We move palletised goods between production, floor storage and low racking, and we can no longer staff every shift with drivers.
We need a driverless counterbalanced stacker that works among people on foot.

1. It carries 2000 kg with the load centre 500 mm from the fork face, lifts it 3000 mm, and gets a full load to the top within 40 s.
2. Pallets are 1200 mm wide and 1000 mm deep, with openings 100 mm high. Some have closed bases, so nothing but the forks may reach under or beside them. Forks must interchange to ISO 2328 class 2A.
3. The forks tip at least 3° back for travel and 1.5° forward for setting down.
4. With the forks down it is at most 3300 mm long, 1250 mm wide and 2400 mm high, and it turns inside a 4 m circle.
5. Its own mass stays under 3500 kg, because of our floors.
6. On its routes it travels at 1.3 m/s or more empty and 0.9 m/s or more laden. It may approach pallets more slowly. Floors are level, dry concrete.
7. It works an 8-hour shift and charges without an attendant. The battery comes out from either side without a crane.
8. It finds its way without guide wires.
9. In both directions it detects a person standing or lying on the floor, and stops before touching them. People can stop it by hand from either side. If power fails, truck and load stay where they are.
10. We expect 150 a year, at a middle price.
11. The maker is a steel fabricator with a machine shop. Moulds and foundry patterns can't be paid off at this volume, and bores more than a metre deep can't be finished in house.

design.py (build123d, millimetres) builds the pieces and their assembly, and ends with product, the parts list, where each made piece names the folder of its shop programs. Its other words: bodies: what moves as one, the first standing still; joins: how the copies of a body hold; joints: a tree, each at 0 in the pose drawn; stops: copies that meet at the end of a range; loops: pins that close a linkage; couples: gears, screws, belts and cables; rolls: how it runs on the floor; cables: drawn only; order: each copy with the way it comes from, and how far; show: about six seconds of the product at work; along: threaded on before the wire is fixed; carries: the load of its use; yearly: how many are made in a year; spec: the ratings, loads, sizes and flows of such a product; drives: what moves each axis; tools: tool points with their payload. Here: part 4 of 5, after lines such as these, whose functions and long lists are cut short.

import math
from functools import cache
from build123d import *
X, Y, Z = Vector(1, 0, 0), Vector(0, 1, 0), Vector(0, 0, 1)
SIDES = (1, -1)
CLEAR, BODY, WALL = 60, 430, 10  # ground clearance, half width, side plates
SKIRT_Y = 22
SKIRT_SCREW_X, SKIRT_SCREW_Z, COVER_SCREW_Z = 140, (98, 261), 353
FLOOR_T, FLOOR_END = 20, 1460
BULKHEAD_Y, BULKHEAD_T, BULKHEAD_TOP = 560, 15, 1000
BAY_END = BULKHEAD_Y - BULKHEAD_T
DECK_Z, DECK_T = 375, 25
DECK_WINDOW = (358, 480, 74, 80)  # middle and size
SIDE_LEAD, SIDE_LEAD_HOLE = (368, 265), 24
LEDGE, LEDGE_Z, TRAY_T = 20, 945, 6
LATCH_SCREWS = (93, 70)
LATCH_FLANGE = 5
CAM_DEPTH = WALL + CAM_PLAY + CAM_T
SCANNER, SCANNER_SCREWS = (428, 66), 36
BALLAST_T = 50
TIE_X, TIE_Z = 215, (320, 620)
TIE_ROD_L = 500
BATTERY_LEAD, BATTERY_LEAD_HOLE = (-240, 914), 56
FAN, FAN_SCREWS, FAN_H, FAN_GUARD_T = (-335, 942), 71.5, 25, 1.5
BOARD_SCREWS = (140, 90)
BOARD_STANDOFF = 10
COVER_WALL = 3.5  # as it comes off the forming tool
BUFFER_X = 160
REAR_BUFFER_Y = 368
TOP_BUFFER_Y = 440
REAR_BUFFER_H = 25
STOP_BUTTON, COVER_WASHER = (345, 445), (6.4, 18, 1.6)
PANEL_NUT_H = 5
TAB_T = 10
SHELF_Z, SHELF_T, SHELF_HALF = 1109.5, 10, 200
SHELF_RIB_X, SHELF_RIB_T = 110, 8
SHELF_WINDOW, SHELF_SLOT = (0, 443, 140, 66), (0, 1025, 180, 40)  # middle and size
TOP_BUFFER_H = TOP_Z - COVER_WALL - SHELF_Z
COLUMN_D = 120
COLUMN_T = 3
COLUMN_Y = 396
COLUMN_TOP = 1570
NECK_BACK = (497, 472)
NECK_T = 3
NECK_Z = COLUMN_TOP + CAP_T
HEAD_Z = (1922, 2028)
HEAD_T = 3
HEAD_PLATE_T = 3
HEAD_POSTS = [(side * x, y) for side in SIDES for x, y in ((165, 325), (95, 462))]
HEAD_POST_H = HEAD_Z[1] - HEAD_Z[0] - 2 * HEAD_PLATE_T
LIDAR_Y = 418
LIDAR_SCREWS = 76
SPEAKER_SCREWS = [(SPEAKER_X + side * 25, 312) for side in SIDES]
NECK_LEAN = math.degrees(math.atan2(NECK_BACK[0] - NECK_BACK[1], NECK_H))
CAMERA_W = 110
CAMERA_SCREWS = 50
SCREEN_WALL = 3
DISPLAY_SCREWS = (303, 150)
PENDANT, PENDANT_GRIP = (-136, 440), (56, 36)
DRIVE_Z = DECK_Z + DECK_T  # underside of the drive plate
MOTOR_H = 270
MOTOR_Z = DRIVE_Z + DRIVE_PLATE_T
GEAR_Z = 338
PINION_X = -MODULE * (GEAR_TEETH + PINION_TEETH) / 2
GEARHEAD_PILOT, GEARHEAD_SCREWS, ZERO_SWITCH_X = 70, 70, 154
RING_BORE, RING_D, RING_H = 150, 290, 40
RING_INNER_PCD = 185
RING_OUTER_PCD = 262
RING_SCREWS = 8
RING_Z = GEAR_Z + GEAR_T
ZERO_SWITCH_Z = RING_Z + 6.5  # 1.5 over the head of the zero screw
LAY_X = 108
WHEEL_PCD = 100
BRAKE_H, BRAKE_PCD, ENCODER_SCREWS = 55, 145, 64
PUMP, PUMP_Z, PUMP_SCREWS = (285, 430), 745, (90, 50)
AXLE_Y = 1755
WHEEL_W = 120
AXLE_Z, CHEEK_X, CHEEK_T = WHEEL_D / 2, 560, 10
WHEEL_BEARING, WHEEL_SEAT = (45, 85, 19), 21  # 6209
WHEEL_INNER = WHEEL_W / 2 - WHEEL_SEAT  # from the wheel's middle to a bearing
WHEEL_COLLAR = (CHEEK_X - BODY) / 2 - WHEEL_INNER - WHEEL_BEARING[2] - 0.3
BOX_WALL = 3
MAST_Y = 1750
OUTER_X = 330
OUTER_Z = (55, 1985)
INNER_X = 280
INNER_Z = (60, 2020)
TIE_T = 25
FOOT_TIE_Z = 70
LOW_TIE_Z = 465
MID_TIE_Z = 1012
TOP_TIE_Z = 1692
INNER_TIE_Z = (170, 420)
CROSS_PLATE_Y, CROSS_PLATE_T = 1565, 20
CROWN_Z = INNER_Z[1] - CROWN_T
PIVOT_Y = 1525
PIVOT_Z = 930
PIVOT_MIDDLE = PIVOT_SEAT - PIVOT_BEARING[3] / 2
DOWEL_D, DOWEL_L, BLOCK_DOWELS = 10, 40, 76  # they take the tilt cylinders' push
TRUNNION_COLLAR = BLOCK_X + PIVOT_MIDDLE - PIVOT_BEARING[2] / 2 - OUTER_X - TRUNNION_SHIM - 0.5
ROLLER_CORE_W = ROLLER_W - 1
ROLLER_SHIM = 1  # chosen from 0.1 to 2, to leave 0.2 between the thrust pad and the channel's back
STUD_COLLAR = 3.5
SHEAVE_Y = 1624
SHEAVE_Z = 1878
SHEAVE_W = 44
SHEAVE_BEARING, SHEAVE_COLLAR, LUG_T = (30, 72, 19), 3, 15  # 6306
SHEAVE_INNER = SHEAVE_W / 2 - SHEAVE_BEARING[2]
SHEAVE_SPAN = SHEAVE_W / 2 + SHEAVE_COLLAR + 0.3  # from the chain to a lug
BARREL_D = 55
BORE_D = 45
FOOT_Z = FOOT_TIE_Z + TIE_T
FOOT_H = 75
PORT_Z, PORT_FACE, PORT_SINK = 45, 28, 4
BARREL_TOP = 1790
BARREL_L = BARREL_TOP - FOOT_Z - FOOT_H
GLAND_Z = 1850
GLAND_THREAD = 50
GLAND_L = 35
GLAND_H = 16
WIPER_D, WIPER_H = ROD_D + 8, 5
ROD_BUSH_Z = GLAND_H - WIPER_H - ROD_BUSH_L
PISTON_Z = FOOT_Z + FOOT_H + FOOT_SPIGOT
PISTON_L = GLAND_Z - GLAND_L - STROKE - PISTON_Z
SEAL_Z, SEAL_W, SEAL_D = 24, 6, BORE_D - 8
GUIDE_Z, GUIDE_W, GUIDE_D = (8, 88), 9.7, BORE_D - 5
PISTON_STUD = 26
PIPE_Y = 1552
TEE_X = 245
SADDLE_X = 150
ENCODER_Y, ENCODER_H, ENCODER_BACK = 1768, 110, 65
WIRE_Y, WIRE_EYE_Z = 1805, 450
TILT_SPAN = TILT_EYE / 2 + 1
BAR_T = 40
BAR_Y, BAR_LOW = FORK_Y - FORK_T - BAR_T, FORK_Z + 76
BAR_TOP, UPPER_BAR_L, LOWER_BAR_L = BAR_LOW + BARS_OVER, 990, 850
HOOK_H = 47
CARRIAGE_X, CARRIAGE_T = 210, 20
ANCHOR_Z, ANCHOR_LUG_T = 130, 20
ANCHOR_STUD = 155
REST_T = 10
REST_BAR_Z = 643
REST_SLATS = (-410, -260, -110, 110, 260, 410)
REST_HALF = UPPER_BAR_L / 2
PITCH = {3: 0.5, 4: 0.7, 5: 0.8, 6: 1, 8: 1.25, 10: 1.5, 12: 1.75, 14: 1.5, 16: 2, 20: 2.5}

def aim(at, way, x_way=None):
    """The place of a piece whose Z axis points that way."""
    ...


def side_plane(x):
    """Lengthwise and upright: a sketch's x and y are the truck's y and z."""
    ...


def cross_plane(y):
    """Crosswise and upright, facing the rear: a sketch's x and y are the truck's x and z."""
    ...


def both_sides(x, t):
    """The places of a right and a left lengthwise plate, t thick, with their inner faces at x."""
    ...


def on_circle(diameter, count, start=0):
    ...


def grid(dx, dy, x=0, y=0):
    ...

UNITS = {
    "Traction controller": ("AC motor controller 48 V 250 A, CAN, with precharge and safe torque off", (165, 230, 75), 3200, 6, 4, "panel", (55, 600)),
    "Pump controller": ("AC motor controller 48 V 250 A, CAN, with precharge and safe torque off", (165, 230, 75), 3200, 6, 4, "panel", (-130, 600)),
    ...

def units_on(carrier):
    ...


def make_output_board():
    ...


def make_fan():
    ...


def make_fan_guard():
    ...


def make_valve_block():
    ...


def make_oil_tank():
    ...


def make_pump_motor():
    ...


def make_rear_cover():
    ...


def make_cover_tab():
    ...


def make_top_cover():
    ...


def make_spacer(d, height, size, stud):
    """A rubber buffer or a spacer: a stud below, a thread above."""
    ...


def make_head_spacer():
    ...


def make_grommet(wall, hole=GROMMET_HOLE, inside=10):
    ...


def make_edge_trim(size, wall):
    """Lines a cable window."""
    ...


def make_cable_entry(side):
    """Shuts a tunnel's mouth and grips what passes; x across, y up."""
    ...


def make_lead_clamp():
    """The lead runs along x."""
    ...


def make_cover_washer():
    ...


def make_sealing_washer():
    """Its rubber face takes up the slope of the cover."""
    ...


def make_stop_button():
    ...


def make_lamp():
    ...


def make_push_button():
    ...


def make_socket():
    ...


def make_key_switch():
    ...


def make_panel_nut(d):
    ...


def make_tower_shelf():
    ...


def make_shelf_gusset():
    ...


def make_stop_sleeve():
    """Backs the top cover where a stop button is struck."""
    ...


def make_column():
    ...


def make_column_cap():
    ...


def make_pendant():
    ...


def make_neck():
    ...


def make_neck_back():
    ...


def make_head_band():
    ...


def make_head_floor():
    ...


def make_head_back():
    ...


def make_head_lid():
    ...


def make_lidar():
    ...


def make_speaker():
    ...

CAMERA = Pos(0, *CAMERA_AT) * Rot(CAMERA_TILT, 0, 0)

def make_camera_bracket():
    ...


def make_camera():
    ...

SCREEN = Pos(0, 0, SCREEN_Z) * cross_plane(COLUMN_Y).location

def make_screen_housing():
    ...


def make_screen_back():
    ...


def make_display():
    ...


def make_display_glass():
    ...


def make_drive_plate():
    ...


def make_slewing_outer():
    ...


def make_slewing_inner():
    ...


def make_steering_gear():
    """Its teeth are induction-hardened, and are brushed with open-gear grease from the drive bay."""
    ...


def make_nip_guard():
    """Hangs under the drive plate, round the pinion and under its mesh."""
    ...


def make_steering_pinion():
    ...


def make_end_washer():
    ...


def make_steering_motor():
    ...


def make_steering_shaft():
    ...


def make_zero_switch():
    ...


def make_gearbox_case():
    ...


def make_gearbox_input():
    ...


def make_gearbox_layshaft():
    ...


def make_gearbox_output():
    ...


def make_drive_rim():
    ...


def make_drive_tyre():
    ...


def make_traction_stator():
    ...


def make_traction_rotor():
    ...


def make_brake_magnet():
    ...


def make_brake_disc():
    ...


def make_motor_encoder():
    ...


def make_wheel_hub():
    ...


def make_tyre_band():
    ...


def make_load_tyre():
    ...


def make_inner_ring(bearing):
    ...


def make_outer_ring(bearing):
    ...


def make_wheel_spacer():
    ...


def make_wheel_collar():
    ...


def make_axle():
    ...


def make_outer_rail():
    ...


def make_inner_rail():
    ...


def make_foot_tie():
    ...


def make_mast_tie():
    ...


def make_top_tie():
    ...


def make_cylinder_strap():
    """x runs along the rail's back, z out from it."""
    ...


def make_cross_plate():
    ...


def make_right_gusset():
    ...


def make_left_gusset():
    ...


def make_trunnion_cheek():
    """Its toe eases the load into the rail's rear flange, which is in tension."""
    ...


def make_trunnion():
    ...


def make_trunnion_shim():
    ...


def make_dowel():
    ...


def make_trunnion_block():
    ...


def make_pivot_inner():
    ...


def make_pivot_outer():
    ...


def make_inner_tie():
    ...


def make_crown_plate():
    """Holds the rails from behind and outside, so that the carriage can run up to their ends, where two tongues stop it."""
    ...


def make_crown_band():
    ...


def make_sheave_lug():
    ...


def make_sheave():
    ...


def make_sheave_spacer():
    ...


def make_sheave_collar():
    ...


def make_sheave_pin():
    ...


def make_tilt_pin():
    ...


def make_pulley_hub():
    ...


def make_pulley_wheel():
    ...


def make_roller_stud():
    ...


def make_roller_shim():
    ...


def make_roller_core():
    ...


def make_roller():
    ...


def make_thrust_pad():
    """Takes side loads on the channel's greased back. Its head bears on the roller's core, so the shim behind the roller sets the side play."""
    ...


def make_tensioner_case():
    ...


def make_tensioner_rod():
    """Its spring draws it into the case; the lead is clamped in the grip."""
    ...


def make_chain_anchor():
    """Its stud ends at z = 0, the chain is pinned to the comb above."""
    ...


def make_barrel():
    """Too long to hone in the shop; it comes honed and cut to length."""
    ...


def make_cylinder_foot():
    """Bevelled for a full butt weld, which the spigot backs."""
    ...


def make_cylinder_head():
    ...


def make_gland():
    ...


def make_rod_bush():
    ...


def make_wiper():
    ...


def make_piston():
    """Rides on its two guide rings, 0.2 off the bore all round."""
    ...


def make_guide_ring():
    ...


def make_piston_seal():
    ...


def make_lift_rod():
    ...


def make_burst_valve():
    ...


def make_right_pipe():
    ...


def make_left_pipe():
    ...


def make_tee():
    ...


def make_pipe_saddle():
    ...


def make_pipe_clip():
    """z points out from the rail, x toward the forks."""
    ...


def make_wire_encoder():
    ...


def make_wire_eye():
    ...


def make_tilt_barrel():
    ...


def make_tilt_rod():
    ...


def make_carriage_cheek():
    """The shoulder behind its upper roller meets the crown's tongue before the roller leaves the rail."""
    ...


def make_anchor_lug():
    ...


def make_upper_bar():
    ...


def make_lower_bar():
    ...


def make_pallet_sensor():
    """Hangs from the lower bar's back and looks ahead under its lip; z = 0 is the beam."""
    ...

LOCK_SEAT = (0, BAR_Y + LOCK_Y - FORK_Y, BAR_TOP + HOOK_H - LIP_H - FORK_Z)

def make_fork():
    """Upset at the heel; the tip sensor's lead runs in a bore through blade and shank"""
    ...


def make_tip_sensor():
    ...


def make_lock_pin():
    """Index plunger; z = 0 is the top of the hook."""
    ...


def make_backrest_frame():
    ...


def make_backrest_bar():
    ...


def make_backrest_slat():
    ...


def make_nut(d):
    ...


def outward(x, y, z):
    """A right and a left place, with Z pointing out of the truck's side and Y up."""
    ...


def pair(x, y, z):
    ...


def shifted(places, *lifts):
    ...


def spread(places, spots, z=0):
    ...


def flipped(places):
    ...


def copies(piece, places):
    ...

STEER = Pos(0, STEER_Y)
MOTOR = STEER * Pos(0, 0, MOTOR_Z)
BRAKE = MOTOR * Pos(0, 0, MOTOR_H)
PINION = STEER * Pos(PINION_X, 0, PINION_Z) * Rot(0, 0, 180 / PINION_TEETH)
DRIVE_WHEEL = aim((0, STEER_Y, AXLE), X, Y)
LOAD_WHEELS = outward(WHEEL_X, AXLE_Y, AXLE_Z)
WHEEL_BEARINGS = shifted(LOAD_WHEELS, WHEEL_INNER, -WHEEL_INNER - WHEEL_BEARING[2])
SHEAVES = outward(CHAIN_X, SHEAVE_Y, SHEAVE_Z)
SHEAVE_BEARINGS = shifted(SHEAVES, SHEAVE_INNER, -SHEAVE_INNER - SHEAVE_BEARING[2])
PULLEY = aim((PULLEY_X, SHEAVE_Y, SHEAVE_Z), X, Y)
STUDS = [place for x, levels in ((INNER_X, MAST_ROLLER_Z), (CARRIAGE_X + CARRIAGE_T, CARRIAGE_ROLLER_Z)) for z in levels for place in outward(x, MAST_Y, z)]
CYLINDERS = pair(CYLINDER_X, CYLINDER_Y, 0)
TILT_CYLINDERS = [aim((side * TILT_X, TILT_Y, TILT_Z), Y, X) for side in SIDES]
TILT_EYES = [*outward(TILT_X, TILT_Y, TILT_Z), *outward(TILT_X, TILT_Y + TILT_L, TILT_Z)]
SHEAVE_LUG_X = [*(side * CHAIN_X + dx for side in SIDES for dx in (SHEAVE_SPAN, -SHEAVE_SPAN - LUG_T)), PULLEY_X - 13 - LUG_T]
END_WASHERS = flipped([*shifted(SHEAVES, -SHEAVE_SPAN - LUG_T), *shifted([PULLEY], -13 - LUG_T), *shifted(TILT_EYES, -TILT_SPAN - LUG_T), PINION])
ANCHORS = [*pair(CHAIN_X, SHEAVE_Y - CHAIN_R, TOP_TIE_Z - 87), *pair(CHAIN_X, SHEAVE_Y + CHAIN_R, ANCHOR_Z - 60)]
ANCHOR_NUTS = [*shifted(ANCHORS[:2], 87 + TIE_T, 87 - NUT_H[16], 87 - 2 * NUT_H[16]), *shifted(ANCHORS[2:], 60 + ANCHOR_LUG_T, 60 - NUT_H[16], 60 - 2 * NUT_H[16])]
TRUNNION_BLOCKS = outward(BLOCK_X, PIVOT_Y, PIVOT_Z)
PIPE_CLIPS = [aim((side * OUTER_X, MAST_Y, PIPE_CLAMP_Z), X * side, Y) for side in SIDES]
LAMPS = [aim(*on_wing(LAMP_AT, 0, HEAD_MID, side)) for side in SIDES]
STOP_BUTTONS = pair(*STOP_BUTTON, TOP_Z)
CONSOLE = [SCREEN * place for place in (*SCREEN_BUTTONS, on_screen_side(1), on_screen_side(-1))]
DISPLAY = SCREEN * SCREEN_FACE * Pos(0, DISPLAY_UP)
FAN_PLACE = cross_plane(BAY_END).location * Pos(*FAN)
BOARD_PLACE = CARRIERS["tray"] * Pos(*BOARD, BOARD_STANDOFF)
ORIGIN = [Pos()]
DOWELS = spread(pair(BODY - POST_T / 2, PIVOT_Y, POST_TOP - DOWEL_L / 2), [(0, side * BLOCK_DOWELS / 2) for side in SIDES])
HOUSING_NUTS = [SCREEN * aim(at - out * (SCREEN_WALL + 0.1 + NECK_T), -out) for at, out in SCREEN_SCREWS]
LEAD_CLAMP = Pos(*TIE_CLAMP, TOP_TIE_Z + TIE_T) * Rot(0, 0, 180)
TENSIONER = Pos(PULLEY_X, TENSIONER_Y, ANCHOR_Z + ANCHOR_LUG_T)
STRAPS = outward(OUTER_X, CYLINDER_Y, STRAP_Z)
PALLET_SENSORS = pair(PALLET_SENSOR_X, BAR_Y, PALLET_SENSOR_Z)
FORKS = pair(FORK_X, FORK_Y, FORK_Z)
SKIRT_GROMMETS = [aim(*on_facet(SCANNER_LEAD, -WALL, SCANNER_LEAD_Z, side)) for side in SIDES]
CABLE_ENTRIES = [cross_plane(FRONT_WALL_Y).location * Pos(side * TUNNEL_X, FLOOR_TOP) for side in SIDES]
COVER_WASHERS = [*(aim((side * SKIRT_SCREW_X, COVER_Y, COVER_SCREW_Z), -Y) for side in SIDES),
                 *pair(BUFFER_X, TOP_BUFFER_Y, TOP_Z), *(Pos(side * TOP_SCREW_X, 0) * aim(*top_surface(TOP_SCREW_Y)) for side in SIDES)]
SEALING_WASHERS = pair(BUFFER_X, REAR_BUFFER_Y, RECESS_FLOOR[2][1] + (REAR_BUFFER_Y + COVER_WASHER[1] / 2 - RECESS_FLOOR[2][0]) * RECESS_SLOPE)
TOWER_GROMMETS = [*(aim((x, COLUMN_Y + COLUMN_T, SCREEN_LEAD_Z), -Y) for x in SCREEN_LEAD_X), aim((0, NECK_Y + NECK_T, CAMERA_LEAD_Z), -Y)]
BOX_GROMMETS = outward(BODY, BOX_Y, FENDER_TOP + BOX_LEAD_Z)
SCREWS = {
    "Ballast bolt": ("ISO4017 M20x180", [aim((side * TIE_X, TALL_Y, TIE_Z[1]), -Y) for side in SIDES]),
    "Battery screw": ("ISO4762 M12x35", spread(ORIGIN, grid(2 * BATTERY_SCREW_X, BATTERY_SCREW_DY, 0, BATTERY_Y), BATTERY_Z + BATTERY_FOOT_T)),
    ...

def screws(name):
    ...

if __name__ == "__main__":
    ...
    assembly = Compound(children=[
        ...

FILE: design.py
        PALLET_SENSORS[0] * make_pallet_sensor(),  # Right pallet sensor-1
        PALLET_SENSORS[1] * make_pallet_sensor(),  # Left pallet sensor-1
        BOARD_PLACE * make_output_board(),  # Output board-1

        *copies(make_spacer(6, BOARD_STANDOFF, 3, TRAY_T), spread([BOARD_PLACE], grid(*BOARD_SCREWS), -BOARD_STANDOFF)),  # Board spacer
        FAN_PLACE * make_fan(),  # Fan-1
        *copies(make_fan_guard(), shifted([FAN_PLACE], FAN_H, -BULKHEAD_T - FAN_GUARD_T)),  # Fan guard
        Pos(*PUMP, PUMP_Z) * make_valve_block(),  # Valve block-1
        Pos(*PUMP, PUMP_Z) * make_oil_tank(),  # Oil tank-1
        Pos(*PUMP, PUMP_Z) * make_pump_motor(),  # Pump motor-1
        Pos() * make_rear_cover(),  # Rear cover-1
        *copies(make_cover_tab(), [Pos(side * SKIRT_SCREW_X, 0) * cross_plane(SKIRT_Y + WALL + TAB_T).location for side in SIDES]),  # Cover tab
        Pos() * make_top_cover(),  # Top cover-1
        *copies(make_spacer(20, REAR_BUFFER_H, 6, SHELF_T), pair(BUFFER_X, REAR_BUFFER_Y, SHELF_Z)),  # Short buffer
        *copies(make_spacer(20, TOP_BUFFER_H, 6, SHELF_T), pair(BUFFER_X, TOP_BUFFER_Y, SHELF_Z)),  # Long buffer
        *copies(make_cover_washer(), COVER_WASHERS),  # Cover washer
        *copies(make_sealing_washer(), SEALING_WASHERS),  # Sealing washer
        *copies(make_grommet(COLUMN_T + NECK_T), TOWER_GROMMETS),  # Tower grommet
        *copies(make_grommet(BOX_WALL), flipped(shifted(BOX_GROMMETS, BOX_WALL))),  # Box grommet
        *copies(make_grommet(WALL), SKIRT_GROMMETS),  # Skirt grommet
        *copies(make_grommet(FLOOR_T, SIDE_LEAD_HOLE, 18), [cross_plane(FLOOR_END).location * Pos(side * SIDE_LEAD[0], SIDE_LEAD[1]) for side in SIDES]),  # Side grommet
        cross_plane(BULKHEAD_Y).location * Pos(*BATTERY_LEAD) * make_grommet(BULKHEAD_T, BATTERY_LEAD_HOLE, 46),  # Battery grommet-1
        *copies(make_edge_trim((0, 0, *DECK_WINDOW[2:]), DECK_T), pair(*DECK_WINDOW[:2], DECK_Z)),  # Deck trim
        Pos(0, 0, SHELF_Z - SHELF_T) * make_edge_trim(SHELF_WINDOW, SHELF_T),  # Shelf trim-1
        cross_plane(BAY_END).location * make_edge_trim(SHELF_SLOT, SHELF_T),  # Slot trim-1
        CABLE_ENTRIES[0] * make_cable_entry(1),  # Right cable entry-1
        CABLE_ENTRIES[1] * make_cable_entry(-1),  # Left cable entry-1
        LEAD_CLAMP * make_lead_clamp(),  # Lead clamp-1
        TENSIONER * make_tensioner_case(),  # Tensioner case-1
        TENSIONER * make_tensioner_rod(),  # Tensioner rod-1
        *copies(make_stop_button(), STOP_BUTTONS),  # Stop button
        *copies(make_panel_nut(22), [*shifted(STOP_BUTTONS, -COVER_WALL - PANEL_NUT_H), *shifted(LAMPS, -HEAD_T - PANEL_NUT_H)]),  # Large panel nut
        Pos() * make_tower_shelf(),  # Tower shelf-1
        *copies(make_shelf_gusset(), both_sides(SHELF_RIB_X, SHELF_RIB_T)),  # Shelf gusset
        *copies(make_stop_sleeve(), pair(*STOP_BUTTON, SHELF_Z)),  # Stop sleeve
        Pos(0, COLUMN_Y + COLUMN_D / 2, SHELF_Z) * make_column(),  # Column-1
        Pos(0, 0, COLUMN_TOP) * make_column_cap(),  # Column cap-1
        Pos(*PENDANT, NECK_Z) * make_pendant(),  # Pendant-1
        Pos(0, 0, NECK_Z) * make_neck(),  # Neck-1
        Pos(0, NECK_BACK[0], NECK_Z) * Rot(90 + NECK_LEAN, 0, 0) * Pos(0, 0, -NECK_T) * make_neck_back(),  # Neck back-1
        Pos(0, 0, HEAD_Z[0]) * make_head_floor(),  # Head floor-1
        Pos() * make_head_band(),  # Head band-1
        Pos(0, 0, HEAD_Z[0] + HEAD_PLATE_T) * make_head_back(),  # Head back-1
        Pos(0, 0, HEAD_Z[1] - HEAD_PLATE_T) * make_head_lid(),  # Head lid-1
        *copies(make_head_spacer(), spread(ORIGIN, HEAD_POSTS, HEAD_Z[0] + HEAD_PLATE_T)),  # Head spacer
        Pos(0, LIDAR_Y, HEAD_Z[1]) * make_lidar(),  # Lidar-1
        Pos(*SPEAKER_SCREWS[0], HEAD_Z[0] + HEAD_PLATE_T) * Pos(-25, 0) * make_speaker(),  # Speaker-1
        *copies(make_lamp(), LAMPS),  # Lamp
        Pos() * make_camera_bracket(),  # Camera bracket-1
        CAMERA * make_camera(),  # Obstacle camera-1
        SCREEN * make_screen_back(),  # Screen back-1
        *copies(make_nut(5), HOUSING_NUTS),  # Housing nut
        SCREEN * make_screen_housing(),  # Screen housing-1
        DISPLAY * make_display(),  # Display-1
        DISPLAY * make_display_glass(),  # Display glass-1
        *copies(make_push_button(), CONSOLE[1:5]),  # Push button
        *copies(make_socket(), [CONSOLE[0], CONSOLE[5]]),  # Service socket
        CONSOLE[6] * make_key_switch(),  # Key switch-1
        *copies(make_panel_nut(16), shifted(CONSOLE, -SCREEN_WALL - PANEL_NUT_H)),  # Small panel nut
        STEER * Pos(0, 0, DRIVE_Z) * make_drive_plate(),  # Drive plate-1
        STEER * Pos(0, 0, RING_Z) * make_slewing_outer(),  # Slewing outer ring-1
        STEER * Pos(0, 0, RING_Z) * make_slewing_inner(),  # Slewing inner ring-1
        STEER * Pos(0, 0, GEAR_Z) * make_steering_gear(),  # Steering gear-1
        PINION * make_steering_pinion(),  # Steering pinion-1
        STEER * Pos(0, 0, DRIVE_Z) * make_nip_guard(),  # Nip guard-1
        PINION * make_steering_shaft(),  # Steering shaft-1
        MOTOR * Pos(PINION_X, 0) * make_steering_motor(),  # Steering motor-1
        STEER * Pos(ZERO_SWITCH_X, 0, ZERO_SWITCH_Z) * make_zero_switch(),  # Zero switch-1
        STEER * Pos(ZERO_SWITCH_X, 0, MOTOR_Z) * make_panel_nut(12),  # Lock nut-1
        STEER * make_gearbox_case(),  # Gearbox case-1
        STEER * make_gearbox_input(),  # Gearbox input-1
        STEER * Pos(LAY_X, 0) * make_gearbox_layshaft(),  # Gearbox layshaft-1
        DRIVE_WHEEL * make_gearbox_output(),  # Gearbox output-1
        DRIVE_WHEEL * make_drive_rim(),  # Drive rim-1
        DRIVE_WHEEL * make_drive_tyre(),  # Drive tyre-1
        MOTOR * make_traction_stator(),  # Traction stator-1
        MOTOR * make_traction_rotor(),  # Traction rotor-1
        BRAKE * make_brake_magnet(),  # Brake magnet-1
        BRAKE * make_brake_disc(),  # Brake disc-1
        BRAKE * Pos(0, 0, BRAKE_H) * make_motor_encoder(),  # Motor encoder-1
        *copies(make_wheel_hub(), LOAD_WHEELS),  # Wheel hub
        *copies(make_tyre_band(), shifted(LOAD_WHEELS, -WHEEL_W / 2)),  # Tyre band
        *copies(make_load_tyre(), LOAD_WHEELS),  # Load tyre
        *copies(make_inner_ring(WHEEL_BEARING), WHEEL_BEARINGS),  # Wheel bearing inner
        *copies(make_outer_ring(WHEEL_BEARING), WHEEL_BEARINGS),  # Wheel bearing outer
        *copies(make_wheel_spacer(), shifted(LOAD_WHEELS, -WHEEL_INNER)),  # Wheel spacer
        *copies(make_wheel_collar(), shifted(LOAD_WHEELS, WHEEL_INNER + WHEEL_BEARING[2], -WHEEL_INNER - WHEEL_BEARING[2] - WHEEL_COLLAR)),  # Wheel collar
        *copies(make_axle(), outward(CHEEK_X + CHEEK_T, AXLE_Y, AXLE_Z)),  # Axle
        *copies(make_outer_rail(), [Pos(side * OUTER_X, MAST_Y, OUTER_Z[0]) * Rot(0, 0, 90 * side) for side in SIDES]),  # Outer rail
        Pos(0, 0, FOOT_TIE_Z) * make_foot_tie(),  # Foot tie-1
        *copies(make_mast_tie(), shifted(ORIGIN, LOW_TIE_Z, MID_TIE_Z)),  # Mast tie
        Pos(0, 0, TOP_TIE_Z) * make_top_tie(),  # Top tie-1
        cross_plane(CROSS_PLATE_Y + CROSS_PLATE_T).location * make_cross_plate(),  # Cross plate-1
        Pos() * make_right_gusset(),  # Right gusset-1
        Pos() * make_left_gusset(),  # Left gusset-1
        *copies(make_trunnion_cheek(), both_sides(OUTER_X - TIE_T, TIE_T)),  # Trunnion cheek
        *copies(make_trunnion(), outward(OUTER_X, PIVOT_Y, PIVOT_Z)),  # Trunnion
        *copies(make_trunnion_block(), TRUNNION_BLOCKS),  # Trunnion block
        *copies(make_pivot_outer(), shifted(TRUNNION_BLOCKS, PIVOT_MIDDLE)),  # Pivot bearing outer
        *copies(make_pivot_inner(), shifted(TRUNNION_BLOCKS, PIVOT_MIDDLE)),  # Pivot bearing inner
        *copies(make_trunnion_shim(), outward(OUTER_X + TRUNNION_COLLAR, PIVOT_Y, PIVOT_Z)),  # Trunnion shim
        *copies(make_dowel(), DOWELS),  # Dowel
        *copies(make_inner_rail(), [Pos(side * INNER_X, MAST_Y, INNER_Z[0]) * Rot(0, 0, 90 * side) for side in SIDES]),  # Inner rail
        *copies(make_inner_tie(), shifted(ORIGIN, *INNER_TIE_Z)),  # Inner tie
        Pos(0, 0, CROWN_Z) * make_crown_plate(),  # Crown plate-1
        Pos() * make_crown_band(),  # Crown band-1
        *copies(make_sheave_lug(), [side_plane(x).location * Pos(SHEAVE_Y, SHEAVE_Z) for x in SHEAVE_LUG_X]),  # Sheave lug
        *copies(make_sheave(), SHEAVES),  # Sheave
        *copies(make_inner_ring(SHEAVE_BEARING), SHEAVE_BEARINGS),  # Sheave bearing inner
        *copies(make_outer_ring(SHEAVE_BEARING), SHEAVE_BEARINGS),  # Sheave bearing outer
        *copies(make_sheave_spacer(), shifted(SHEAVES, -SHEAVE_INNER)),  # Sheave spacer
        *copies(make_sheave_collar(), shifted(SHEAVES, SHEAVE_W / 2, -SHEAVE_W / 2 - SHEAVE_COLLAR)),  # Sheave collar
        *copies(make_sheave_pin(), shifted(SHEAVES, SHEAVE_SPAN + LUG_T)),  # Sheave pin
        PULLEY * make_pulley_hub(),  # Pulley hub-1
        PULLEY * make_pulley_wheel(),  # Pulley wheel-1
        *copies(make_end_washer(), END_WASHERS),  # End washer
        *copies(make_roller_stud(), STUDS),  # Roller stud
        *copies(make_roller_shim(), shifted(STUDS, STUD_COLLAR)),  # Roller shim
        *copies(make_roller_core(), shifted(STUDS, STUD_COLLAR + ROLLER_SHIM)),  # Roller core
        *copies(make_roller(), shifted(STUDS, STUD_COLLAR + ROLLER_SHIM)),  # Roller
        *copies(make_thrust_pad(), shifted(STUDS, STUD_COLLAR + ROLLER_SHIM + ROLLER_CORE_W)),  # Thrust pad
        *copies(make_chain_anchor(), ANCHORS),  # Chain anchor
        *copies(make_nut(16), ANCHOR_NUTS),  # Anchor nut
        *copies(make_cylinder_foot(), shifted(CYLINDERS, FOOT_Z)),  # Cylinder foot
        *copies(make_barrel(), shifted(CYLINDERS, FOOT_Z + FOOT_H)),  # Lift barrel
        *copies(make_cylinder_head(), shifted(CYLINDERS, BARREL_TOP)),  # Cylinder head
        *copies(make_gland(), shifted(CYLINDERS, GLAND_Z)),  # Gland
        *copies(make_rod_bush(), shifted(CYLINDERS, GLAND_Z + ROD_BUSH_Z)),  # Rod bush
        *copies(make_wiper(), shifted(CYLINDERS, GLAND_Z + GLAND_H - WIPER_H)),  # Wiper
        *copies(make_cylinder_strap(), STRAPS),  # Cylinder strap
        *copies(make_piston(), shifted(CYLINDERS, PISTON_Z)),  # Piston
        *copies(make_piston_seal(), shifted(CYLINDERS, PISTON_Z + SEAL_Z + 0.25)),  # Piston seal
        *copies(make_guide_ring(), shifted(CYLINDERS, *(PISTON_Z + z + 0.1 for z in GUIDE_Z))),  # Guide ring
        *copies(make_lift_rod(), shifted(CYLINDERS, PISTON_Z + PISTON_L)),  # Lift rod
        *copies(make_burst_valve(), [place * aim((0, BARREL_D / 2 - PORT_SINK, FOOT_Z + PORT_Z), Y) for place in CYLINDERS]),  # Burst valve
        Pos() * make_right_pipe(),  # Right pipe-1
        Pos() * make_left_pipe(),  # Left pipe-1
        Pos(TEE_X, PIPE_Y, MID_TIE_Z + TIE_T) * make_tee(),  # Tee-1
        Pos(SADDLE_X, PIPE_Y, MID_TIE_Z + TIE_T) * make_pipe_saddle(),  # Pipe saddle-1
        *copies(make_pipe_clip(), PIPE_CLIPS),  # Pipe clip
        Pos(0, ENCODER_Y, FOOT_Z) * make_wire_encoder(),  # Height encoder-1
        aim((0, BAR_Y, WIRE_EYE_Z), Y, Z) * make_wire_eye(),  # Wire eye-1
        *copies(make_tilt_barrel(), TILT_CYLINDERS),  # Tilt barrel
        *copies(make_tilt_rod(), TILT_CYLINDERS),  # Tilt rod
        *copies(make_tilt_pin(), shifted(TILT_EYES, TILT_SPAN + LUG_T)),  # Tilt pin
        *copies(make_carriage_cheek(), both_sides(CARRIAGE_X, CARRIAGE_T)),  # Carriage cheek
        *copies(make_anchor_lug(), [Pos(0, 0, ANCHOR_Z), Pos(0, 0, ANCHOR_Z + ANCHOR_LUG_T) * Rot(0, 180, 0)]),  # Anchor lug
        Pos(0, BAR_Y, BAR_TOP) * make_upper_bar(),  # Upper bar-1
        Pos(0, BAR_Y, BAR_LOW) * Rot(0, 180, 0) * make_lower_bar(),  # Lower bar-1
        *copies(make_fork(), FORKS),  # Fork
        *copies(make_tip_sensor(), FORKS),  # Fork tip sensor
        *copies(make_lock_pin(), [place * Pos(*LOCK_SEAT) for place in FORKS]),  # Lock pin
        cross_plane(BAR_Y + BAR_T / 2).location * make_backrest_frame(),  # Backrest frame-1
        Pos(-REST_HALF, BAR_Y + BAR_T / 2, REST_BAR_Z + REST_T / 2) * Rot(0, 90, 0) * make_backrest_bar(),  # Backrest bar-1
        *copies(make_backrest_slat(), [Pos(x, BAR_Y + BAR_T / 2, REST_BAR_Z + REST_T) for x in REST_SLATS]),  # Backrest slat
        *screws("Ballast bolt"),  # Ballast bolt
        *screws("Battery screw"),  # Battery screw
        *screws("Runner screw"),  # Runner screw
        *screws("Skirt screw"),  # Skirt screw
        *screws("Bumper bolt"),  # Bumper bolt
        *screws("Bracket bolt"),  # Bracket bolt
        *screws("Pad bolt"),  # Pad bolt
        *screws("Bumper screw"),  # Bumper screw
        *screws("Lug screw"),  # Lug screw
        *screws("Guard screw"),  # Guard screw
        *screws("Scanner screw"),  # Scanner screw
        *screws("Laser screw"),  # Laser screw
        *screws("Latch screw"),  # Latch screw
        *screws("Cam screw"),  # Cam screw
        *screws("Axle screw"),  # Axle screw
        *screws("Panel screw"),  # Panel screw
        *screws("Controller screw"),  # Controller screw
        *screws("Tray screw"),  # Tray screw
        *screws("Module screw"),  # Module screw
        *screws("Reader screw"),  # Reader screw
        *screws("Contact screw"),  # Contact screw
        *screws("Sensor screw"),  # Sensor screw
        *screws("Inclinometer screw"),  # Inclinometer screw
        *screws("Strap screw"),  # Strap screw
        *screws("Board screw"),  # Board screw
        *screws("Fan screw"),  # Fan screw
        *screws("Outlet screw"),  # Outlet screw
        *screws("Pump screw"),  # Pump screw
        *screws("Drive bolt"),  # Drive bolt
        *screws("Outer ring screw"),  # Outer ring screw
        *screws("Inner ring screw"),  # Inner ring screw
        *screws("Motor screw"),  # Motor screw
        *screws("Gearhead screw"),  # Gearhead screw
        *screws("Zero screw"),  # Zero screw
        *screws("Nip screw"),  # Nip screw
        *screws("Clamp screw"),  # Clamp screw
        *screws("Post screw"),  # Post screw
        *screws("Brake screw"),  # Brake screw
        *screws("Encoder screw"),  # Encoder screw
        *screws("Wheel screw"),  # Wheel screw
        *screws("End screw"),  # End screw
        *screws("Block screw"),  # Block screw
        *screws("Foot screw"),  # Foot screw
        *screws("Rod bolt"),  # Rod bolt
        *screws("Fitting screw"),  # Fitting screw
        *screws("Clip screw"),  # Clip screw
        *screws("Wire screw"),  # Wire screw
        *screws("Backrest bolt"),  # Backrest bolt
        *screws("Shelf bolt"),  # Shelf bolt
        *screws("Lid screw"),  # Lid screw
        *screws("Lidar screw"),  # Lidar screw
        *screws("Speaker screw"),  # Speaker screw
        *screws("Camera screw"),  # Camera screw
        *screws("Display screw"),  # Display screw
        *screws("Housing screw"),  # Housing screw
        *screws("Rear cover screw"),  # Rear cover screw
        *screws("Top cover screw"),  # Top cover screw
    ])


# ---------------------------------------------------------------- product
BLACK, ZINC = "#222426 paint", "zinc steel"
S355, S235, C45, ALLOY, ALUMINIUM = "structural steel S355", "mild steel S235", "steel C45", "alloy steel 42CrMo4", "aluminium 6061-T6"


def made(material, finish, *names, **more):
    return {name: {"folder": name.lower().replace(" ", "_"), "material": material, "finish": finish, **more} for name in names}


def bought(what, finish, grams, material="steel", **more):
    return {"bought": what, "finish": finish, "grams": grams, "material": material, **more}


def thread(male, d, start, way, length, pitch=None):
    return {"male": male, "d": d, "pitch": pitch or PITCH[d], "from": list(start), "to": list(Vector(*start) + way * length)}


def taps(d, spots, z, way, length):
    return [thread(False, d, (x, y, z), way, length) for x, y in spots]


def spacer_threads(height, size, stud):
    return [thread(True, size, (0, 0, 0), -Z, stud), thread(False, size, (0, 0, height), -Z, min(12, height - 2))]


def panel_thread(d, behind):
    return [thread(True, d, (0, 0, 0), -Z, behind, 1)]


def each(name, *numbers):
    return [f"{name}-{k}" for k in numbers]


def every(name, count=2):
    return each(name, *range(1, count + 1))


def one(*names):
    return [f"{name}-1" for name in names]


def of(k, *names):
    return [f"{name}-{k}" for name in names]


def fastened(*names):
    return [copy for name in names for copy in every(name, len(SCREWS[name][1]))]


def joined(how, first, *others):
    return [[first, other, how] for other in others]


def put(what, way=Z, travel=60, **more):
    return {"put": [what] if isinstance(what, str) else what, "from": list(way), "travel": travel, **more}


def lead_in(what, *moves):
    return {"put": [what] if isinstance(what, str) else what, "path": [list(move) for move in moves]}


def group(name, *steps):
    return {"group": name, "steps": list(steps)}


def drive_in(name, *numbers, then=()):
    """Steps for the screws of that name, one for each direction; then: their further way out."""
    standard, places = SCREWS[name]
    ways = {}
    for k in numbers or range(1, len(places) + 1):
        ways.setdefault(tuple(round(v, 4) for v in Plane(places[k - 1]).z_dir), []).append(f"{name}-{k}")
    length = int(standard.split("x")[1]) + 3
    return [lead_in(names, Vector(way) * length, *then) if then else put(names, way, length) for way, names in ways.items()]


def way_of(place):
    return Plane(place).z_dir


GEARBOX = "helical-bevel wheel gearbox 28:1 for an upright motor, 2000 kg"
POWER_PACK = "hydraulic power pack 48 V 3.5 kW, 20 MPa, 8 litres, with check, relief, lowering and tilt valves and pressure transducer"
TRACTION_MOTOR = "induction motor 48 V 3.3 kW, 13 N m at 2400 rpm"
STEERING_MOTOR = "servo motor 48 V 750 W with absolute safety encoder and planetary slewing gearbox 35:1, tapered roller bearings in its nose for 10 kN radial"
TILT_CYLINDER = "double-acting hydraulic cylinder 55/30 x 84 with spherical eyes and load-holding valve"
FORK = "fork arm ISO 2328 class 2A, 122 x 40 x 1040, 1250 kg at 500, with hooks and photoelectric tip sensor 24 V 1 W"
LOAD_TYRE = "press-on tyre 210 x 120 x 150, Vulkollan 95 Shore A on a steel band, 2760 kg at 4 km/h"
PIVOT = "spherical plain bearing GE 50 UK-2RS, PTFE-lined"
ROLLER = "mast roller bearing 35 x 89.7 x 29"
LEAD_TENSIONER = "spring cable tensioner 30 N, 55 mm travel, with grip for 6 mm"

PIECES = {
    **made(S355, BLACK, "Floor plate", "Side plate", "Post plate", "Post pad", "Side rail", "Bulkhead", "Mast bulkhead", "Drive deck", "Wheel cheek", "Tilt lug", "Lifting boss",
           "Deck rib", "Drive plate", "Outer rail", "Inner rail", "Foot tie", "Mast tie", "Top tie", "Cross plate", "Trunnion cheek", "Trunnion", "Trunnion block",
           "Inner tie", "Crown plate", "Sheave lug", "Roller stud", "Cylinder foot", "Right pipe", "Left pipe", "Carriage cheek", "Anchor lug",
           "Upper bar", "Lower bar", "Backrest frame", "Wheel hub"),
    **made(S235, BLACK, "Skirt", "Front wall", "Ledge", "Fender", "Wheel box", "Box lid", "Door", "Door stop", "Bumper plate", "Bumper bracket", "Right scanner guard",
           "Left scanner guard", "Scanner hood", "Cover tab", "Tower shelf", "Shelf gusset", "Stop sleeve", "Column", "Column cap", "Neck", "Neck back", "Head floor",
           "Head band", "Head back", "Head lid", "Camera bracket", "Screen back", "Nip guard", "Right gusset", "Left gusset"),
    **made(S355, BLACK, "Crown band"),
    **made(S235, BLACK, "Backrest bar", "Backrest slat"),
    **made(S235, "dark grey paint", "Low counterweight", "Tall counterweight"),
    **made(S235, "dark grey paint", "End counterweight", threads=taps(20, [(side * TIE_X, z) for side in SIDES for z in TIE_Z], 0, Z, BALLAST_T)),
    **made(S235, ZINC, "Latch cam", "End washer", "Tip pad", "Wheel spacer", "Wheel collar", "Sheave spacer", "Sheave collar"),
    **made(ALLOY, "blackened steel", "Axle", "Sheave pin", "Tilt pin", "Steering pinion"),
    **made(C45, "blackened steel", "Steering gear"),
    **made(ALLOY, ZINC, "Sheave"),
    **made("cast iron", "cast iron", "Piston", threads=[thread(True, 16, (0, 0, PISTON_L + 5), Z, PISTON_STUD - 5)]),
    **made("cast iron", BLACK, "Gland", threads=[thread(True, GLAND_THREAD, (0, 0, -4), -Z, GLAND_L - 4, 1.5)]),
    **made(S355, BLACK, "Cylinder head", threads=[thread(False, GLAND_THREAD, (0, 0, GLAND_Z - BARREL_TOP), -Z, GLAND_L + 5, 1.5)]),
    **made("hardened shaft steel", "chrome", "Lift rod", threads=[thread(False, 16, (0, 0, 0), Z, 31)]),
    **made("phosphor bronze", "bronze", "Thrust pad"),
    **made("acetal (POM)", "black plastic", "Battery runner"),
    **made(ALUMINIUM, "aluminium", "Power panel", "Tray"),
    **made("ABS", "#e9eaec plastic", "Rear cover", "Top cover"),
    **made("ABS", "#26282a plastic", "Screen housing"),
    **made("FR4", "green plastic", "Output board"),
    **{name: {"bought": standard, "finish": ZINC if name in ("Bumper screw", "Rear cover screw", "Top cover screw") else "blackened steel"}
       for name, (standard, _) in SCREWS.items()},
    **{name: bought(spec[0], "dark grey paint" if spec[5] in ("bar", "tie") else "aluminium", spec[2], "aluminium") for name, spec in UNITS.items()},
    **{f"{hand} pallet sensor": bought("photoelectric distance sensor 24 V 1 W on its bracket", "dark grey paint", 90, "aluminium") for hand in ("Right", "Left")},
    "Fork": bought(FORK, BLACK, 55400, threads=[thread(False, 12, LOCK_SEAT, -Z, HOOK_H - 2)]),
    "Fork tip sensor": bought(FORK, "black plastic", 15, "PBT"),
    "Pivot bearing outer": bought(PIVOT, "steel", 270),
    "Pivot bearing inner": bought(PIVOT, "steel", 290),
    "Tensioner case": bought(LEAD_TENSIONER, ZINC, 120, threads=[thread(True, 6, (0, 0, 0), -Z, 12)]),
    "Tensioner rod": bought(LEAD_TENSIONER, ZINC, 70),
    "Runner sleeve": bought("flanged compression limiter for M12, 18 x 15", ZINC, 19),
    "Cylinder strap": bought("two-ear pipe strap 60 x 20 x 3", BLACK, 110),
    "Lift barrel": bought(f"honed cylinder tube EN 10305-1, {BARREL_D} x {BORE_D} H8, cut to {BARREL_L}", BLACK, 9990, S355),
    "Rod bush": bought("PTFE-lined bush ISO 3547, 35 x 39 x 30", "bronze", 50, "bronze"),
    "Guide ring": bought("PTFE-bronze guide tape 9.7 x 2.5, cut for a 45 bore", "#7a5a36 plastic", 10, "PTFE"),
    "Tie rod": {"bought": f"ROD M20x{TIE_ROD_L}"},
    "Tie nut": {"bought": "ISO7040 M20"},
    "Housing nut": {"bought": "ISO4032 M5", "finish": BLACK},
    "Dowel": {"bought": f"ISO2338 {DOWEL_D}x{DOWEL_L}"},
    "Cam washer": bought("large washer ISO 7093, 5.3 x 15", ZINC, 1.5),
    "Roller shim": bought("shim DIN 988, 35 x 45 x 1", "steel", 5),
    "Trunnion shim": bought("shim DIN 988, 50 x 62 x 2", "steel", 16),
    "Wire eye": bought("eye screw M5 with a 30 mm stand-off", ZINC, 19, threads=[thread(True, 5, (0, 0, 0), Z, 10)]),
    "Lead clamp": bought("cable clamp 6 mm", "black plastic", 3, "PA6"),
    "Fan guard": bought("finger guard 80 x 80", "black plastic", 5, "PA6"),
    "Skirt grommet": bought("grommet 20 x 10 for a 10 mm wall", "black rubber", 4, "rubber EPDM"),
    "Side grommet": bought("grommet 24 x 18 for a 20 mm wall", "black rubber", 6, "rubber EPDM"),
    "Battery grommet": bought("grommet 56 x 46 for a 15 mm wall", "black rubber", 20, "rubber EPDM"),
    "Deck trim": bought("edge trim for a 25 mm plate, cut to length", "black rubber", 22, "rubber EPDM"),
    **{name: bought("edge trim for a 10 mm plate, cut to length", "black rubber", 17, "rubber EPDM") for name in ("Shelf trim", "Slot trim")},
    **{f"{hand} cable entry": bought("slit cable entry plate 100 x 60, pierced to suit", "black rubber", 65, "rubber EPDM") for hand in ("Right", "Left")},
    "Anchor nut": {"bought": "ISO4032 M16", "finish": "blackened steel"},
    "Battery": bought("lithium iron phosphate battery 48 V 200 Ah with protection, thermistors and plug", "#3b5f8a paint", 98000),
    "Cover washer": bought("large washer ISO 7093, 6.4 x 18", ZINC, 3),
    "Sealing washer": bought("sealing washer 6.4 x 18 with an EPDM face", ZINC, 3),
    "Tower grommet": bought("grommet 20 x 10 for a 6 mm wall", "black rubber", 3, "rubber EPDM"),
    "Box grommet": bought("grommet 20 x 10 for a 3 mm wall", "black rubber", 2, "rubber EPDM"),
    "Fan": bought("fan 24 V 3 W, 80 x 25", "black plastic", 90, "PBT"),

    "Board spacer": bought("spacer M3 x 10, male and female", "brass", 2, "brass", threads=spacer_threads(BOARD_STANDOFF, 3, TRAY_T)),
    "Head spacer": bought("hexagon spacer M5 x 100, tapped at both ends", ZINC, 40, threads=[*taps(5, [(0, 0)], 0, Z, 12), *taps(5, [(0, 0)], HEAD_POST_H, -Z, 12)]),
    "Short buffer": bought("rubber buffer 20 x 25, M6 male and female", "black rubber", 20, "rubber", threads=spacer_threads(REAR_BUFFER_H, 6, SHELF_T)),
    "Long buffer": bought("rubber buffer 20 x 35, M6 male and female", "black rubber", 25, "rubber", threads=spacer_threads(TOP_BUFFER_H, 6, SHELF_T)),
    "Valve block": bought(POWER_PACK, "aluminium", 7500, "aluminium", threads=[thread(False, 10, (x, BAY_END - PUMP[1], z), -Y, 22) for x, z in grid(*PUMP_SCREWS)]),
    "Oil tank": bought(POWER_PACK, "#e8e4d0 plastic", 8500, "HDPE"),
    "Pump motor": bought(POWER_PACK, "dark grey paint", 19000),
    "Bumper strip": bought("twin-chamber contact safety edge 32 x 12 on its aluminium rail, 24 V, two channels", "#1c1d1e rubber", 1100, "rubber EPDM"),
    "Corner scanner": bought("safety laser scanner 24 V 5 W, 270 degrees", "#17181a plastic", 600, "PC", threads=taps(5, grid(SCANNER_SCREWS, SCANNER_SCREWS), 0, -Z, 10)),
    "Front laser": bought("safety laser scanner 24 V 4 W, 270 degrees", "#303234 plastic", 450, "PC"),
    "Lidar": bought("navigation lidar 24 V 10 W, 360 degrees", "#3a3c3f paint", 700, "aluminium", threads=taps(5, grid(LIDAR_SCREWS, LIDAR_SCREWS), 0, Z, 12)),
    "Obstacle camera": bought("3D camera 24 V 12 W", "#17181a paint", 700, "aluminium",
                              threads=[thread(False, 5, (side * CAMERA_W / 2, 0, k * CAMERA_SCREWS / 2), -X * side, 12) for side in SIDES for k in SIDES]),
    "Speaker": bought("voice annunciator 24 V 10 W", "black plastic", 300, "ABS", threads=taps(4, [(25, 0), (-25, 0)], 0, Z, 11)),
    "Lamp": bought("LED dome lamp 24 V 2 W, 22 mm", "#b8f0ec plastic", 60, "PC", threads=panel_thread(22, 30)),
    "Stop button": bought("emergency stop button 22 mm, two break contacts, 24 V", "#b3202c plastic", 60, "PA6", threads=panel_thread(22, 45)),
    "Push button": bought("push button 16 mm, 24 V", "stainless steel", 20, threads=panel_thread(16, 30)),
    "Service socket": bought("service socket 16 mm", "black plastic", 15, "PA6", threads=panel_thread(16, 25)),
    "Key switch": bought("key switch 16 mm, 24 V", "dark grey paint", 40, "zinc", threads=panel_thread(16, 30)),
    "Large panel nut": bought("panel nut M22 x 1", "black plastic", 3, "PA6", threads=[thread(False, 22, (0, 0, 0), Z, PANEL_NUT_H, 1)]),
    "Small panel nut": bought("panel nut M16 x 1", "brass", 6, "brass", threads=[thread(False, 16, (0, 0, 0), Z, PANEL_NUT_H, 1)]),
    "Pendant": bought("cordless hand pendant", "#b89a2a plastic", 450, "ABS"),
    "Display": bought("touch panel 13 inch, 24 V 15 W", "#2b2d30 paint", 1900, "aluminium", threads=taps(3, grid(*DISPLAY_SCREWS), 0, Z, 4.2)),
    "Display glass": bought("touch panel 13 inch, 24 V 15 W", "#46566c plastic", 250, "glass"),
    "Hinge pin": bought("weld-on hinge 60 x 10", BLACK, 25),
    "Hinge knuckle": bought("weld-on hinge 60 x 10", BLACK, 15),
    "Latch case": bought("flush quarter-turn latch with detent", "#17181a paint", 160, "zinc", threads=taps(4, grid(*LATCH_SCREWS), 0, Z, LATCH_FLANGE)),
    "Latch handle": bought("flush quarter-turn latch with detent", "#303234 paint", 110, "zinc", threads=[thread(False, 5, (0, 0, 0.1 - CAM_DEPTH), Z, 8.9)]),
    "Slewing outer ring": bought("four-point slewing bearing 150 x 290 x 40, sealed", "steel", 6500,
                                 threads=taps(10, on_circle(RING_OUTER_PCD, RING_SCREWS, 22.5), RING_H, -Z, RING_H - 3)),
    "Slewing inner ring": bought("four-point slewing bearing 150 x 290 x 40, sealed", "steel", 6300),
    "Steering motor": bought(STEERING_MOTOR, "black paint", 6700, "aluminium"),
    "Steering shaft": bought(STEERING_MOTOR, "steel", 700, threads=[thread(False, 8, (0, 0, 0.5), Z, 21.5)]),
    "Lock nut": bought("panel nut M12 x 1", "nickel", 5, "brass", threads=[thread(False, 12, (0, 0, 0), Z, PANEL_NUT_H, 1)]),
    "Zero switch": bought("inductive switch M12, 4 mm, 24 V", "nickel", 40, "brass", threads=[thread(True, 12, (0, 0, 0), Z, 80, 1)]),
    "Gearbox case": bought(GEARBOX, "#4a5258 paint", 27000, "cast iron", threads=taps(10, on_circle(RING_INNER_PCD, RING_SCREWS, 22.5), GEAR_Z, -Z, 23)),
    "Gearbox input": bought(GEARBOX, "steel", 900),
    "Gearbox layshaft": bought(GEARBOX, "steel", 4500),
    "Gearbox output": bought(GEARBOX, "steel", 6500, threads=taps(12, on_circle(WHEEL_PCD, 5), 10, Z, 15)),
    "Drive rim": bought("polyurethane drive wheel 250 x 90, five holes", "cast iron", 5400, "cast iron"),
    "Drive tyre": bought("polyurethane drive wheel 250 x 90, five holes", "#b5472a rubber", 2200, "polyurethane"),
    "Traction stator": bought(TRACTION_MOTOR, "aluminium", 23000, threads=taps(6, on_circle(BRAKE_PCD, 3), MOTOR_H, -Z, 15)),
    "Traction rotor": bought(TRACTION_MOTOR, "steel", 11000),
    "Brake magnet": bought("spring-applied brake 24 V 40 W, 32 N m", ZINC, 5200, threads=taps(4, on_circle(ENCODER_SCREWS, 2), BRAKE_H, -Z, 10)),
    "Brake disc": bought("spring-applied brake 24 V 40 W, 32 N m", "dark grey paint", 500),
    "Motor encoder": bought("two-channel magnetic safety encoder 24 V", "black plastic", 120, "PA6"),
    "Tyre band": bought(LOAD_TYRE, BLACK, 4740),
    "Load tyre": bought(LOAD_TYRE, "#242424 rubber", 1800, "polyurethane"),
    "Wheel bearing inner": bought("ball bearing 6209-2RS C3", "steel", 170),
    "Wheel bearing outer": bought("ball bearing 6209-2RS C3", "steel", 240),
    "Sheave bearing inner": bought("ball bearing 6306-2RS", "steel", 140),
    "Sheave bearing outer": bought("ball bearing 6306-2RS", "steel", 210),
    "Pulley hub": bought("cable pulley 144 with bearing, stud and keeper", ZINC, 300, threads=[thread(False, 8, (0, 0, -20), Z, 22)]),
    "Pulley wheel": bought("cable pulley 144 with bearing, stud and keeper", "black plastic", 280, "PA6"),
    "Roller core": bought(ROLLER, "steel", 250),
    "Roller": bought(ROLLER, "steel", 940),
    "Chain anchor": bought("leaf chain anchor M16 for BL544", "blackened steel", 350, threads=[thread(True, 16, (0, 0, 0), Z, ANCHOR_STUD)]),
    "Wiper": bought("rod wiper 35 x 43 x 5", "black rubber", 3, "rubber NBR"),
    "Piston seal": bought("piston seal 45 x 37 x 6, polyurethane U-cup, 25 MPa", "black rubber", 3, "polyurethane rubber"),
    "Burst valve": bought("hose burst valve M14 x 1.5 with its face seal", ZINC, 80, threads=[thread(True, 14, (0, 0, 0), -Z, 12)]),
    "Tee": bought("hydraulic tee block with cutting rings for 12 mm pipe", "blackened steel", 380),
    "Pipe saddle": bought("pipe saddle 12 mm", "black plastic", 40, "PP"),
    "Pipe clip": bought("stand-off pipe clip 12 mm", "black plastic", 35, "PP"),
    "Height encoder": bought("draw-wire encoder 5 m, 24 V, CAN", "dark grey paint", 900, "aluminium"),
    "Tilt barrel": bought(TILT_CYLINDER, BLACK, 3900),
    "Tilt rod": bought(TILT_CYLINDER, "chrome", 2100),
    "Lock pin": bought("index plunger M12, 8 mm pin, 12 mm stroke", "blackened steel", 50, threads=[thread(True, 12, (0, 0, 0), -Z, 25)]),
}

HANDS = ((1, "right", 1), (2, "left", -1))  # copy number, name, side

BODIES = {
    "frame": one("Floor plate"),
    "steered gearbox": [*one("Gearbox case", "Slewing inner ring", "Steering gear"), *fastened("Inner ring screw", "Zero screw")],
    "steering pinion": [*one("Steering pinion", "Steering shaft"), *of(8, "End washer", "End screw")],
    "drive wheel": [*one("Gearbox output", "Drive rim", "Drive tyre"), *fastened("Wheel screw")],
    "layshaft": one("Gearbox layshaft"),
    "traction rotor": one("Traction rotor", "Gearbox input", "Brake disc"),
    "outer mast": [*one("Foot tie", "Top tie", "Cross plate", "Right gusset", "Left gusset", "Right pipe", "Left pipe", "Tee", "Pipe saddle", "Height encoder"),
                   *one("Lead clamp", "Clamp screw", "Tilt sensor"), *every("Trunnion shim"), *every("Pivot bearing inner"),
                   *(c for k in (1, 2) for c in of(k, "Outer rail", "Mast tie", "Trunnion cheek", "Trunnion", "Cylinder foot", "Lift barrel", "Cylinder head", "Gland",
                                                   "Rod bush", "Wiper", "Cylinder strap", "Burst valve", "Pipe clip", "Chain anchor")),
                   *each("Tilt lug", 5, 6, 7, 8), *each("Tilt pin", 3, 4), *each("End washer", 6, 7), *each("End screw", 6, 7), *every("Anchor nut", 6),
                   *fastened("Foot screw", "Fitting screw", "Clip screw", "Wire screw", "Inclinometer screw", "Strap screw")],
    "inner mast": [*one("Crown plate", "Crown band", "Pulley hub"), *every("Guide ring", 4),
                   *(c for k in (1, 2) for c in of(k, "Inner rail", "Inner tie", "Sheave pin", "Sheave spacer", "Piston", "Piston seal", "Lift rod")),
                   *every("Sheave lug", 5), *every("End washer", 3), *every("End screw", 3), *fastened("Rod bolt"),
                   *(c for k in range(1, 5) for c in of(k, "Sheave bearing inner", "Sheave collar", "Roller stud", "Roller shim", "Roller core", "Thrust pad"))],
    "carriage": [*one("Upper bar", "Lower bar", "Backrest frame", "Backrest bar", "Right pallet sensor", "Left pallet sensor", "Wire eye", "Tensioner case", *units_on("bar")),
                 *(c for k in (1, 2) for c in of(k, "Carriage cheek", "Anchor lug", "Fork", "Fork tip sensor", "Lock pin")),
                 *every("Backrest slat", len(REST_SLATS)), *each("Chain anchor", 3, 4), *each("Anchor nut", *range(7, 13)),
                 *(c for k in range(5, 9) for c in of(k, "Roller stud", "Roller shim", "Roller core", "Thrust pad")), *fastened("Backrest bolt", "Sensor screw")],
    "cable pulley": one("Pulley wheel"),
    "lead tensioner": one("Tensioner rod"),
    **{f"roller {k}": of(k, "Roller") for k in range(1, 9)},
    **{f"{hand} {body}": members for k, hand, _ in HANDS for body, members in {
        "load wheel": [*of(k, "Wheel hub", "Tyre band", "Load tyre"), *each("Wheel bearing outer", 2 * k - 1, 2 * k)],
        "sheave": [*of(k, "Sheave"), *each("Sheave bearing outer", 2 * k - 1, 2 * k)],
        "tilt barrel": of(k, "Tilt barrel"),
        "tilt rod": of(k, "Tilt rod"),
        "door": [*of(k, "Door", "Latch case"), *each("Hinge knuckle", 2 * k - 1, 2 * k), *each("Latch screw", *range(4 * k - 3, 4 * k + 1))],
        "latch": of(k, "Latch handle", "Latch cam", "Cam washer", "Cam screw"),
    }.items()},
}

# Welds are MAG fillets, made in jigs; the tower's sheet is stitched, and the foot tie's ears are bevel-welded flush under the cylinders.
# A cylinder's foot has a single-bevel butt weld through the whole wall, left proud. The roller studs are also plug-welded, flush with the channel's back.
# Screws in the drive unit, the axles, the pins, the cylinders and the trunnion blocks go in with medium threadlocker; it is not listed
JOINS = [
    *joined("weld", "Floor plate-1", *one("Bulkhead", "Front wall", "Mast bulkhead"), *every("Side plate"), *every("Post plate"), *every("Tilt lug", 4)),
    *joined("weld", "Bulkhead-1", "Drive deck-1", *every("Deck rib")),
    *joined("weld", "Drive deck-1", *every("Deck rib")),
    *joined("weld", "Tower shelf-1", *every("Shelf gusset"), *every("Stop sleeve")),
    *joined("weld", "Screen back-1", *every("Housing nut", 4)),
    *joined("weld", "Column-1", *one("Tower shelf", "Column cap", "Screen back")),
    *joined("weld", "Neck-1", *one("Column cap", "Neck back", "Head floor", "Camera bracket")),
    *joined("weld", "Head floor-1", *one("Head band", "Head back")),
    *joined("weld", "Cross plate-1", *one("Foot tie", "Mast tie"), *each("Tilt lug", 5, 6, 7, 8)),
    *joined("weld", "Top tie-1", *one("Right gusset", "Left gusset")),
    *joined("weld", "Crown plate-1", "Crown band-1", *every("Sheave lug", 5)),
    *joined("weld", "Backrest frame-1", "Backrest bar-1", *every("Backrest slat", len(REST_SLATS))),
    *joined("weld", "Backrest bar-1", *every("Backrest slat", len(REST_SLATS))),
    *joined("crimp", "Tee-1", *one("Right pipe", "Left pipe")),  # cutting rings under union nuts
    *joined("glue", "Display-1", "Display glass-1"),
    *joined("rests", "Pendant-1", "Column cap-1"),
    *[join for k in range(1, 9) for join in joined("press", f"Roller core-{k}", *of(k, "Roller stud", "Thrust pad"))],
    *[join for k, hand, _ in HANDS for join in (
        *joined("weld", f"Side plate-{k}", *one("Skirt", "Bulkhead", "Front wall", "Drive deck"), *of(k, "Post plate", "Side rail", "Ledge", "Lifting boss", "Door stop"),
                *each("Hinge pin", 2 * k - 1, 2 * k)),
        *joined("weld", f"Post plate-{k}", "Mast bulkhead-1", *of(k, "Side rail", "Fender", "Post pad")),
        *joined("weld", f"Fender-{k}", *of(k, "Side rail", "Wheel cheek", "Wheel box")),
        *joined("weld", f"Wheel box-{k}", f"Box lid-{k}"),
        *joined("weld", f"Door-{k}", *each("Hinge knuckle", 2 * k - 1, 2 * k)),
        *joined("weld", f"Scanner hood-{k}", f"{hand.title()} scanner guard-1"),
        *joined("weld", f"Outer rail-{k}", *one("Foot tie", "Top tie", f"{hand.title()} gusset"), *every("Mast tie"), f"Trunnion cheek-{k}"),
        *joined("weld", f"Trunnion cheek-{k}", f"Trunnion-{k}", "Mast tie-2"),
        *joined("weld", f"Inner rail-{k}", "Crown plate-1", *every("Inner tie"), *each("Roller stud", k, k + 2)),
        *joined("weld", f"Carriage cheek-{k}", *one("Upper bar", "Lower bar"), f"Anchor lug-{k}", *each("Roller stud", k + 4, k + 6)),
        *joined("weld", f"Lift barrel-{k}", *of(k, "Cylinder foot", "Cylinder head")),
        *joined("press", f"Wheel hub-{k}", f"Tyre band-{k}", *each("Wheel bearing outer", 2 * k - 1, 2 * k)),
        *joined("press", f"Sheave-{k}", *each("Sheave bearing outer", 2 * k - 1, 2 * k)),
        *joined("press", f"Trunnion block-{k}", f"Pivot bearing outer-{k}"),
        *joined("press", f"Gland-{k}", *of(k, "Rod bush", "Wiper")),
        *joined("press", f"Post plate-{k}", *each("Dowel", 2 * k - 1, 2 * k)),  # m6 in reamed holes
        *joined("clamp", f"Pipe clip-{k}", f"{hand.title()} pipe-1"),
    )],
]


def hinge(name, on, moves, at, axis, **more):
    return {"name": name, "type": "hinge", "on": on, "moves": moves, "at": list(at), "axis": list(axis), **more}


def slide(name, on, moves, at, axis, **more):
    return {**hinge(name, on, moves, at, axis, **more), "type": "slide"}
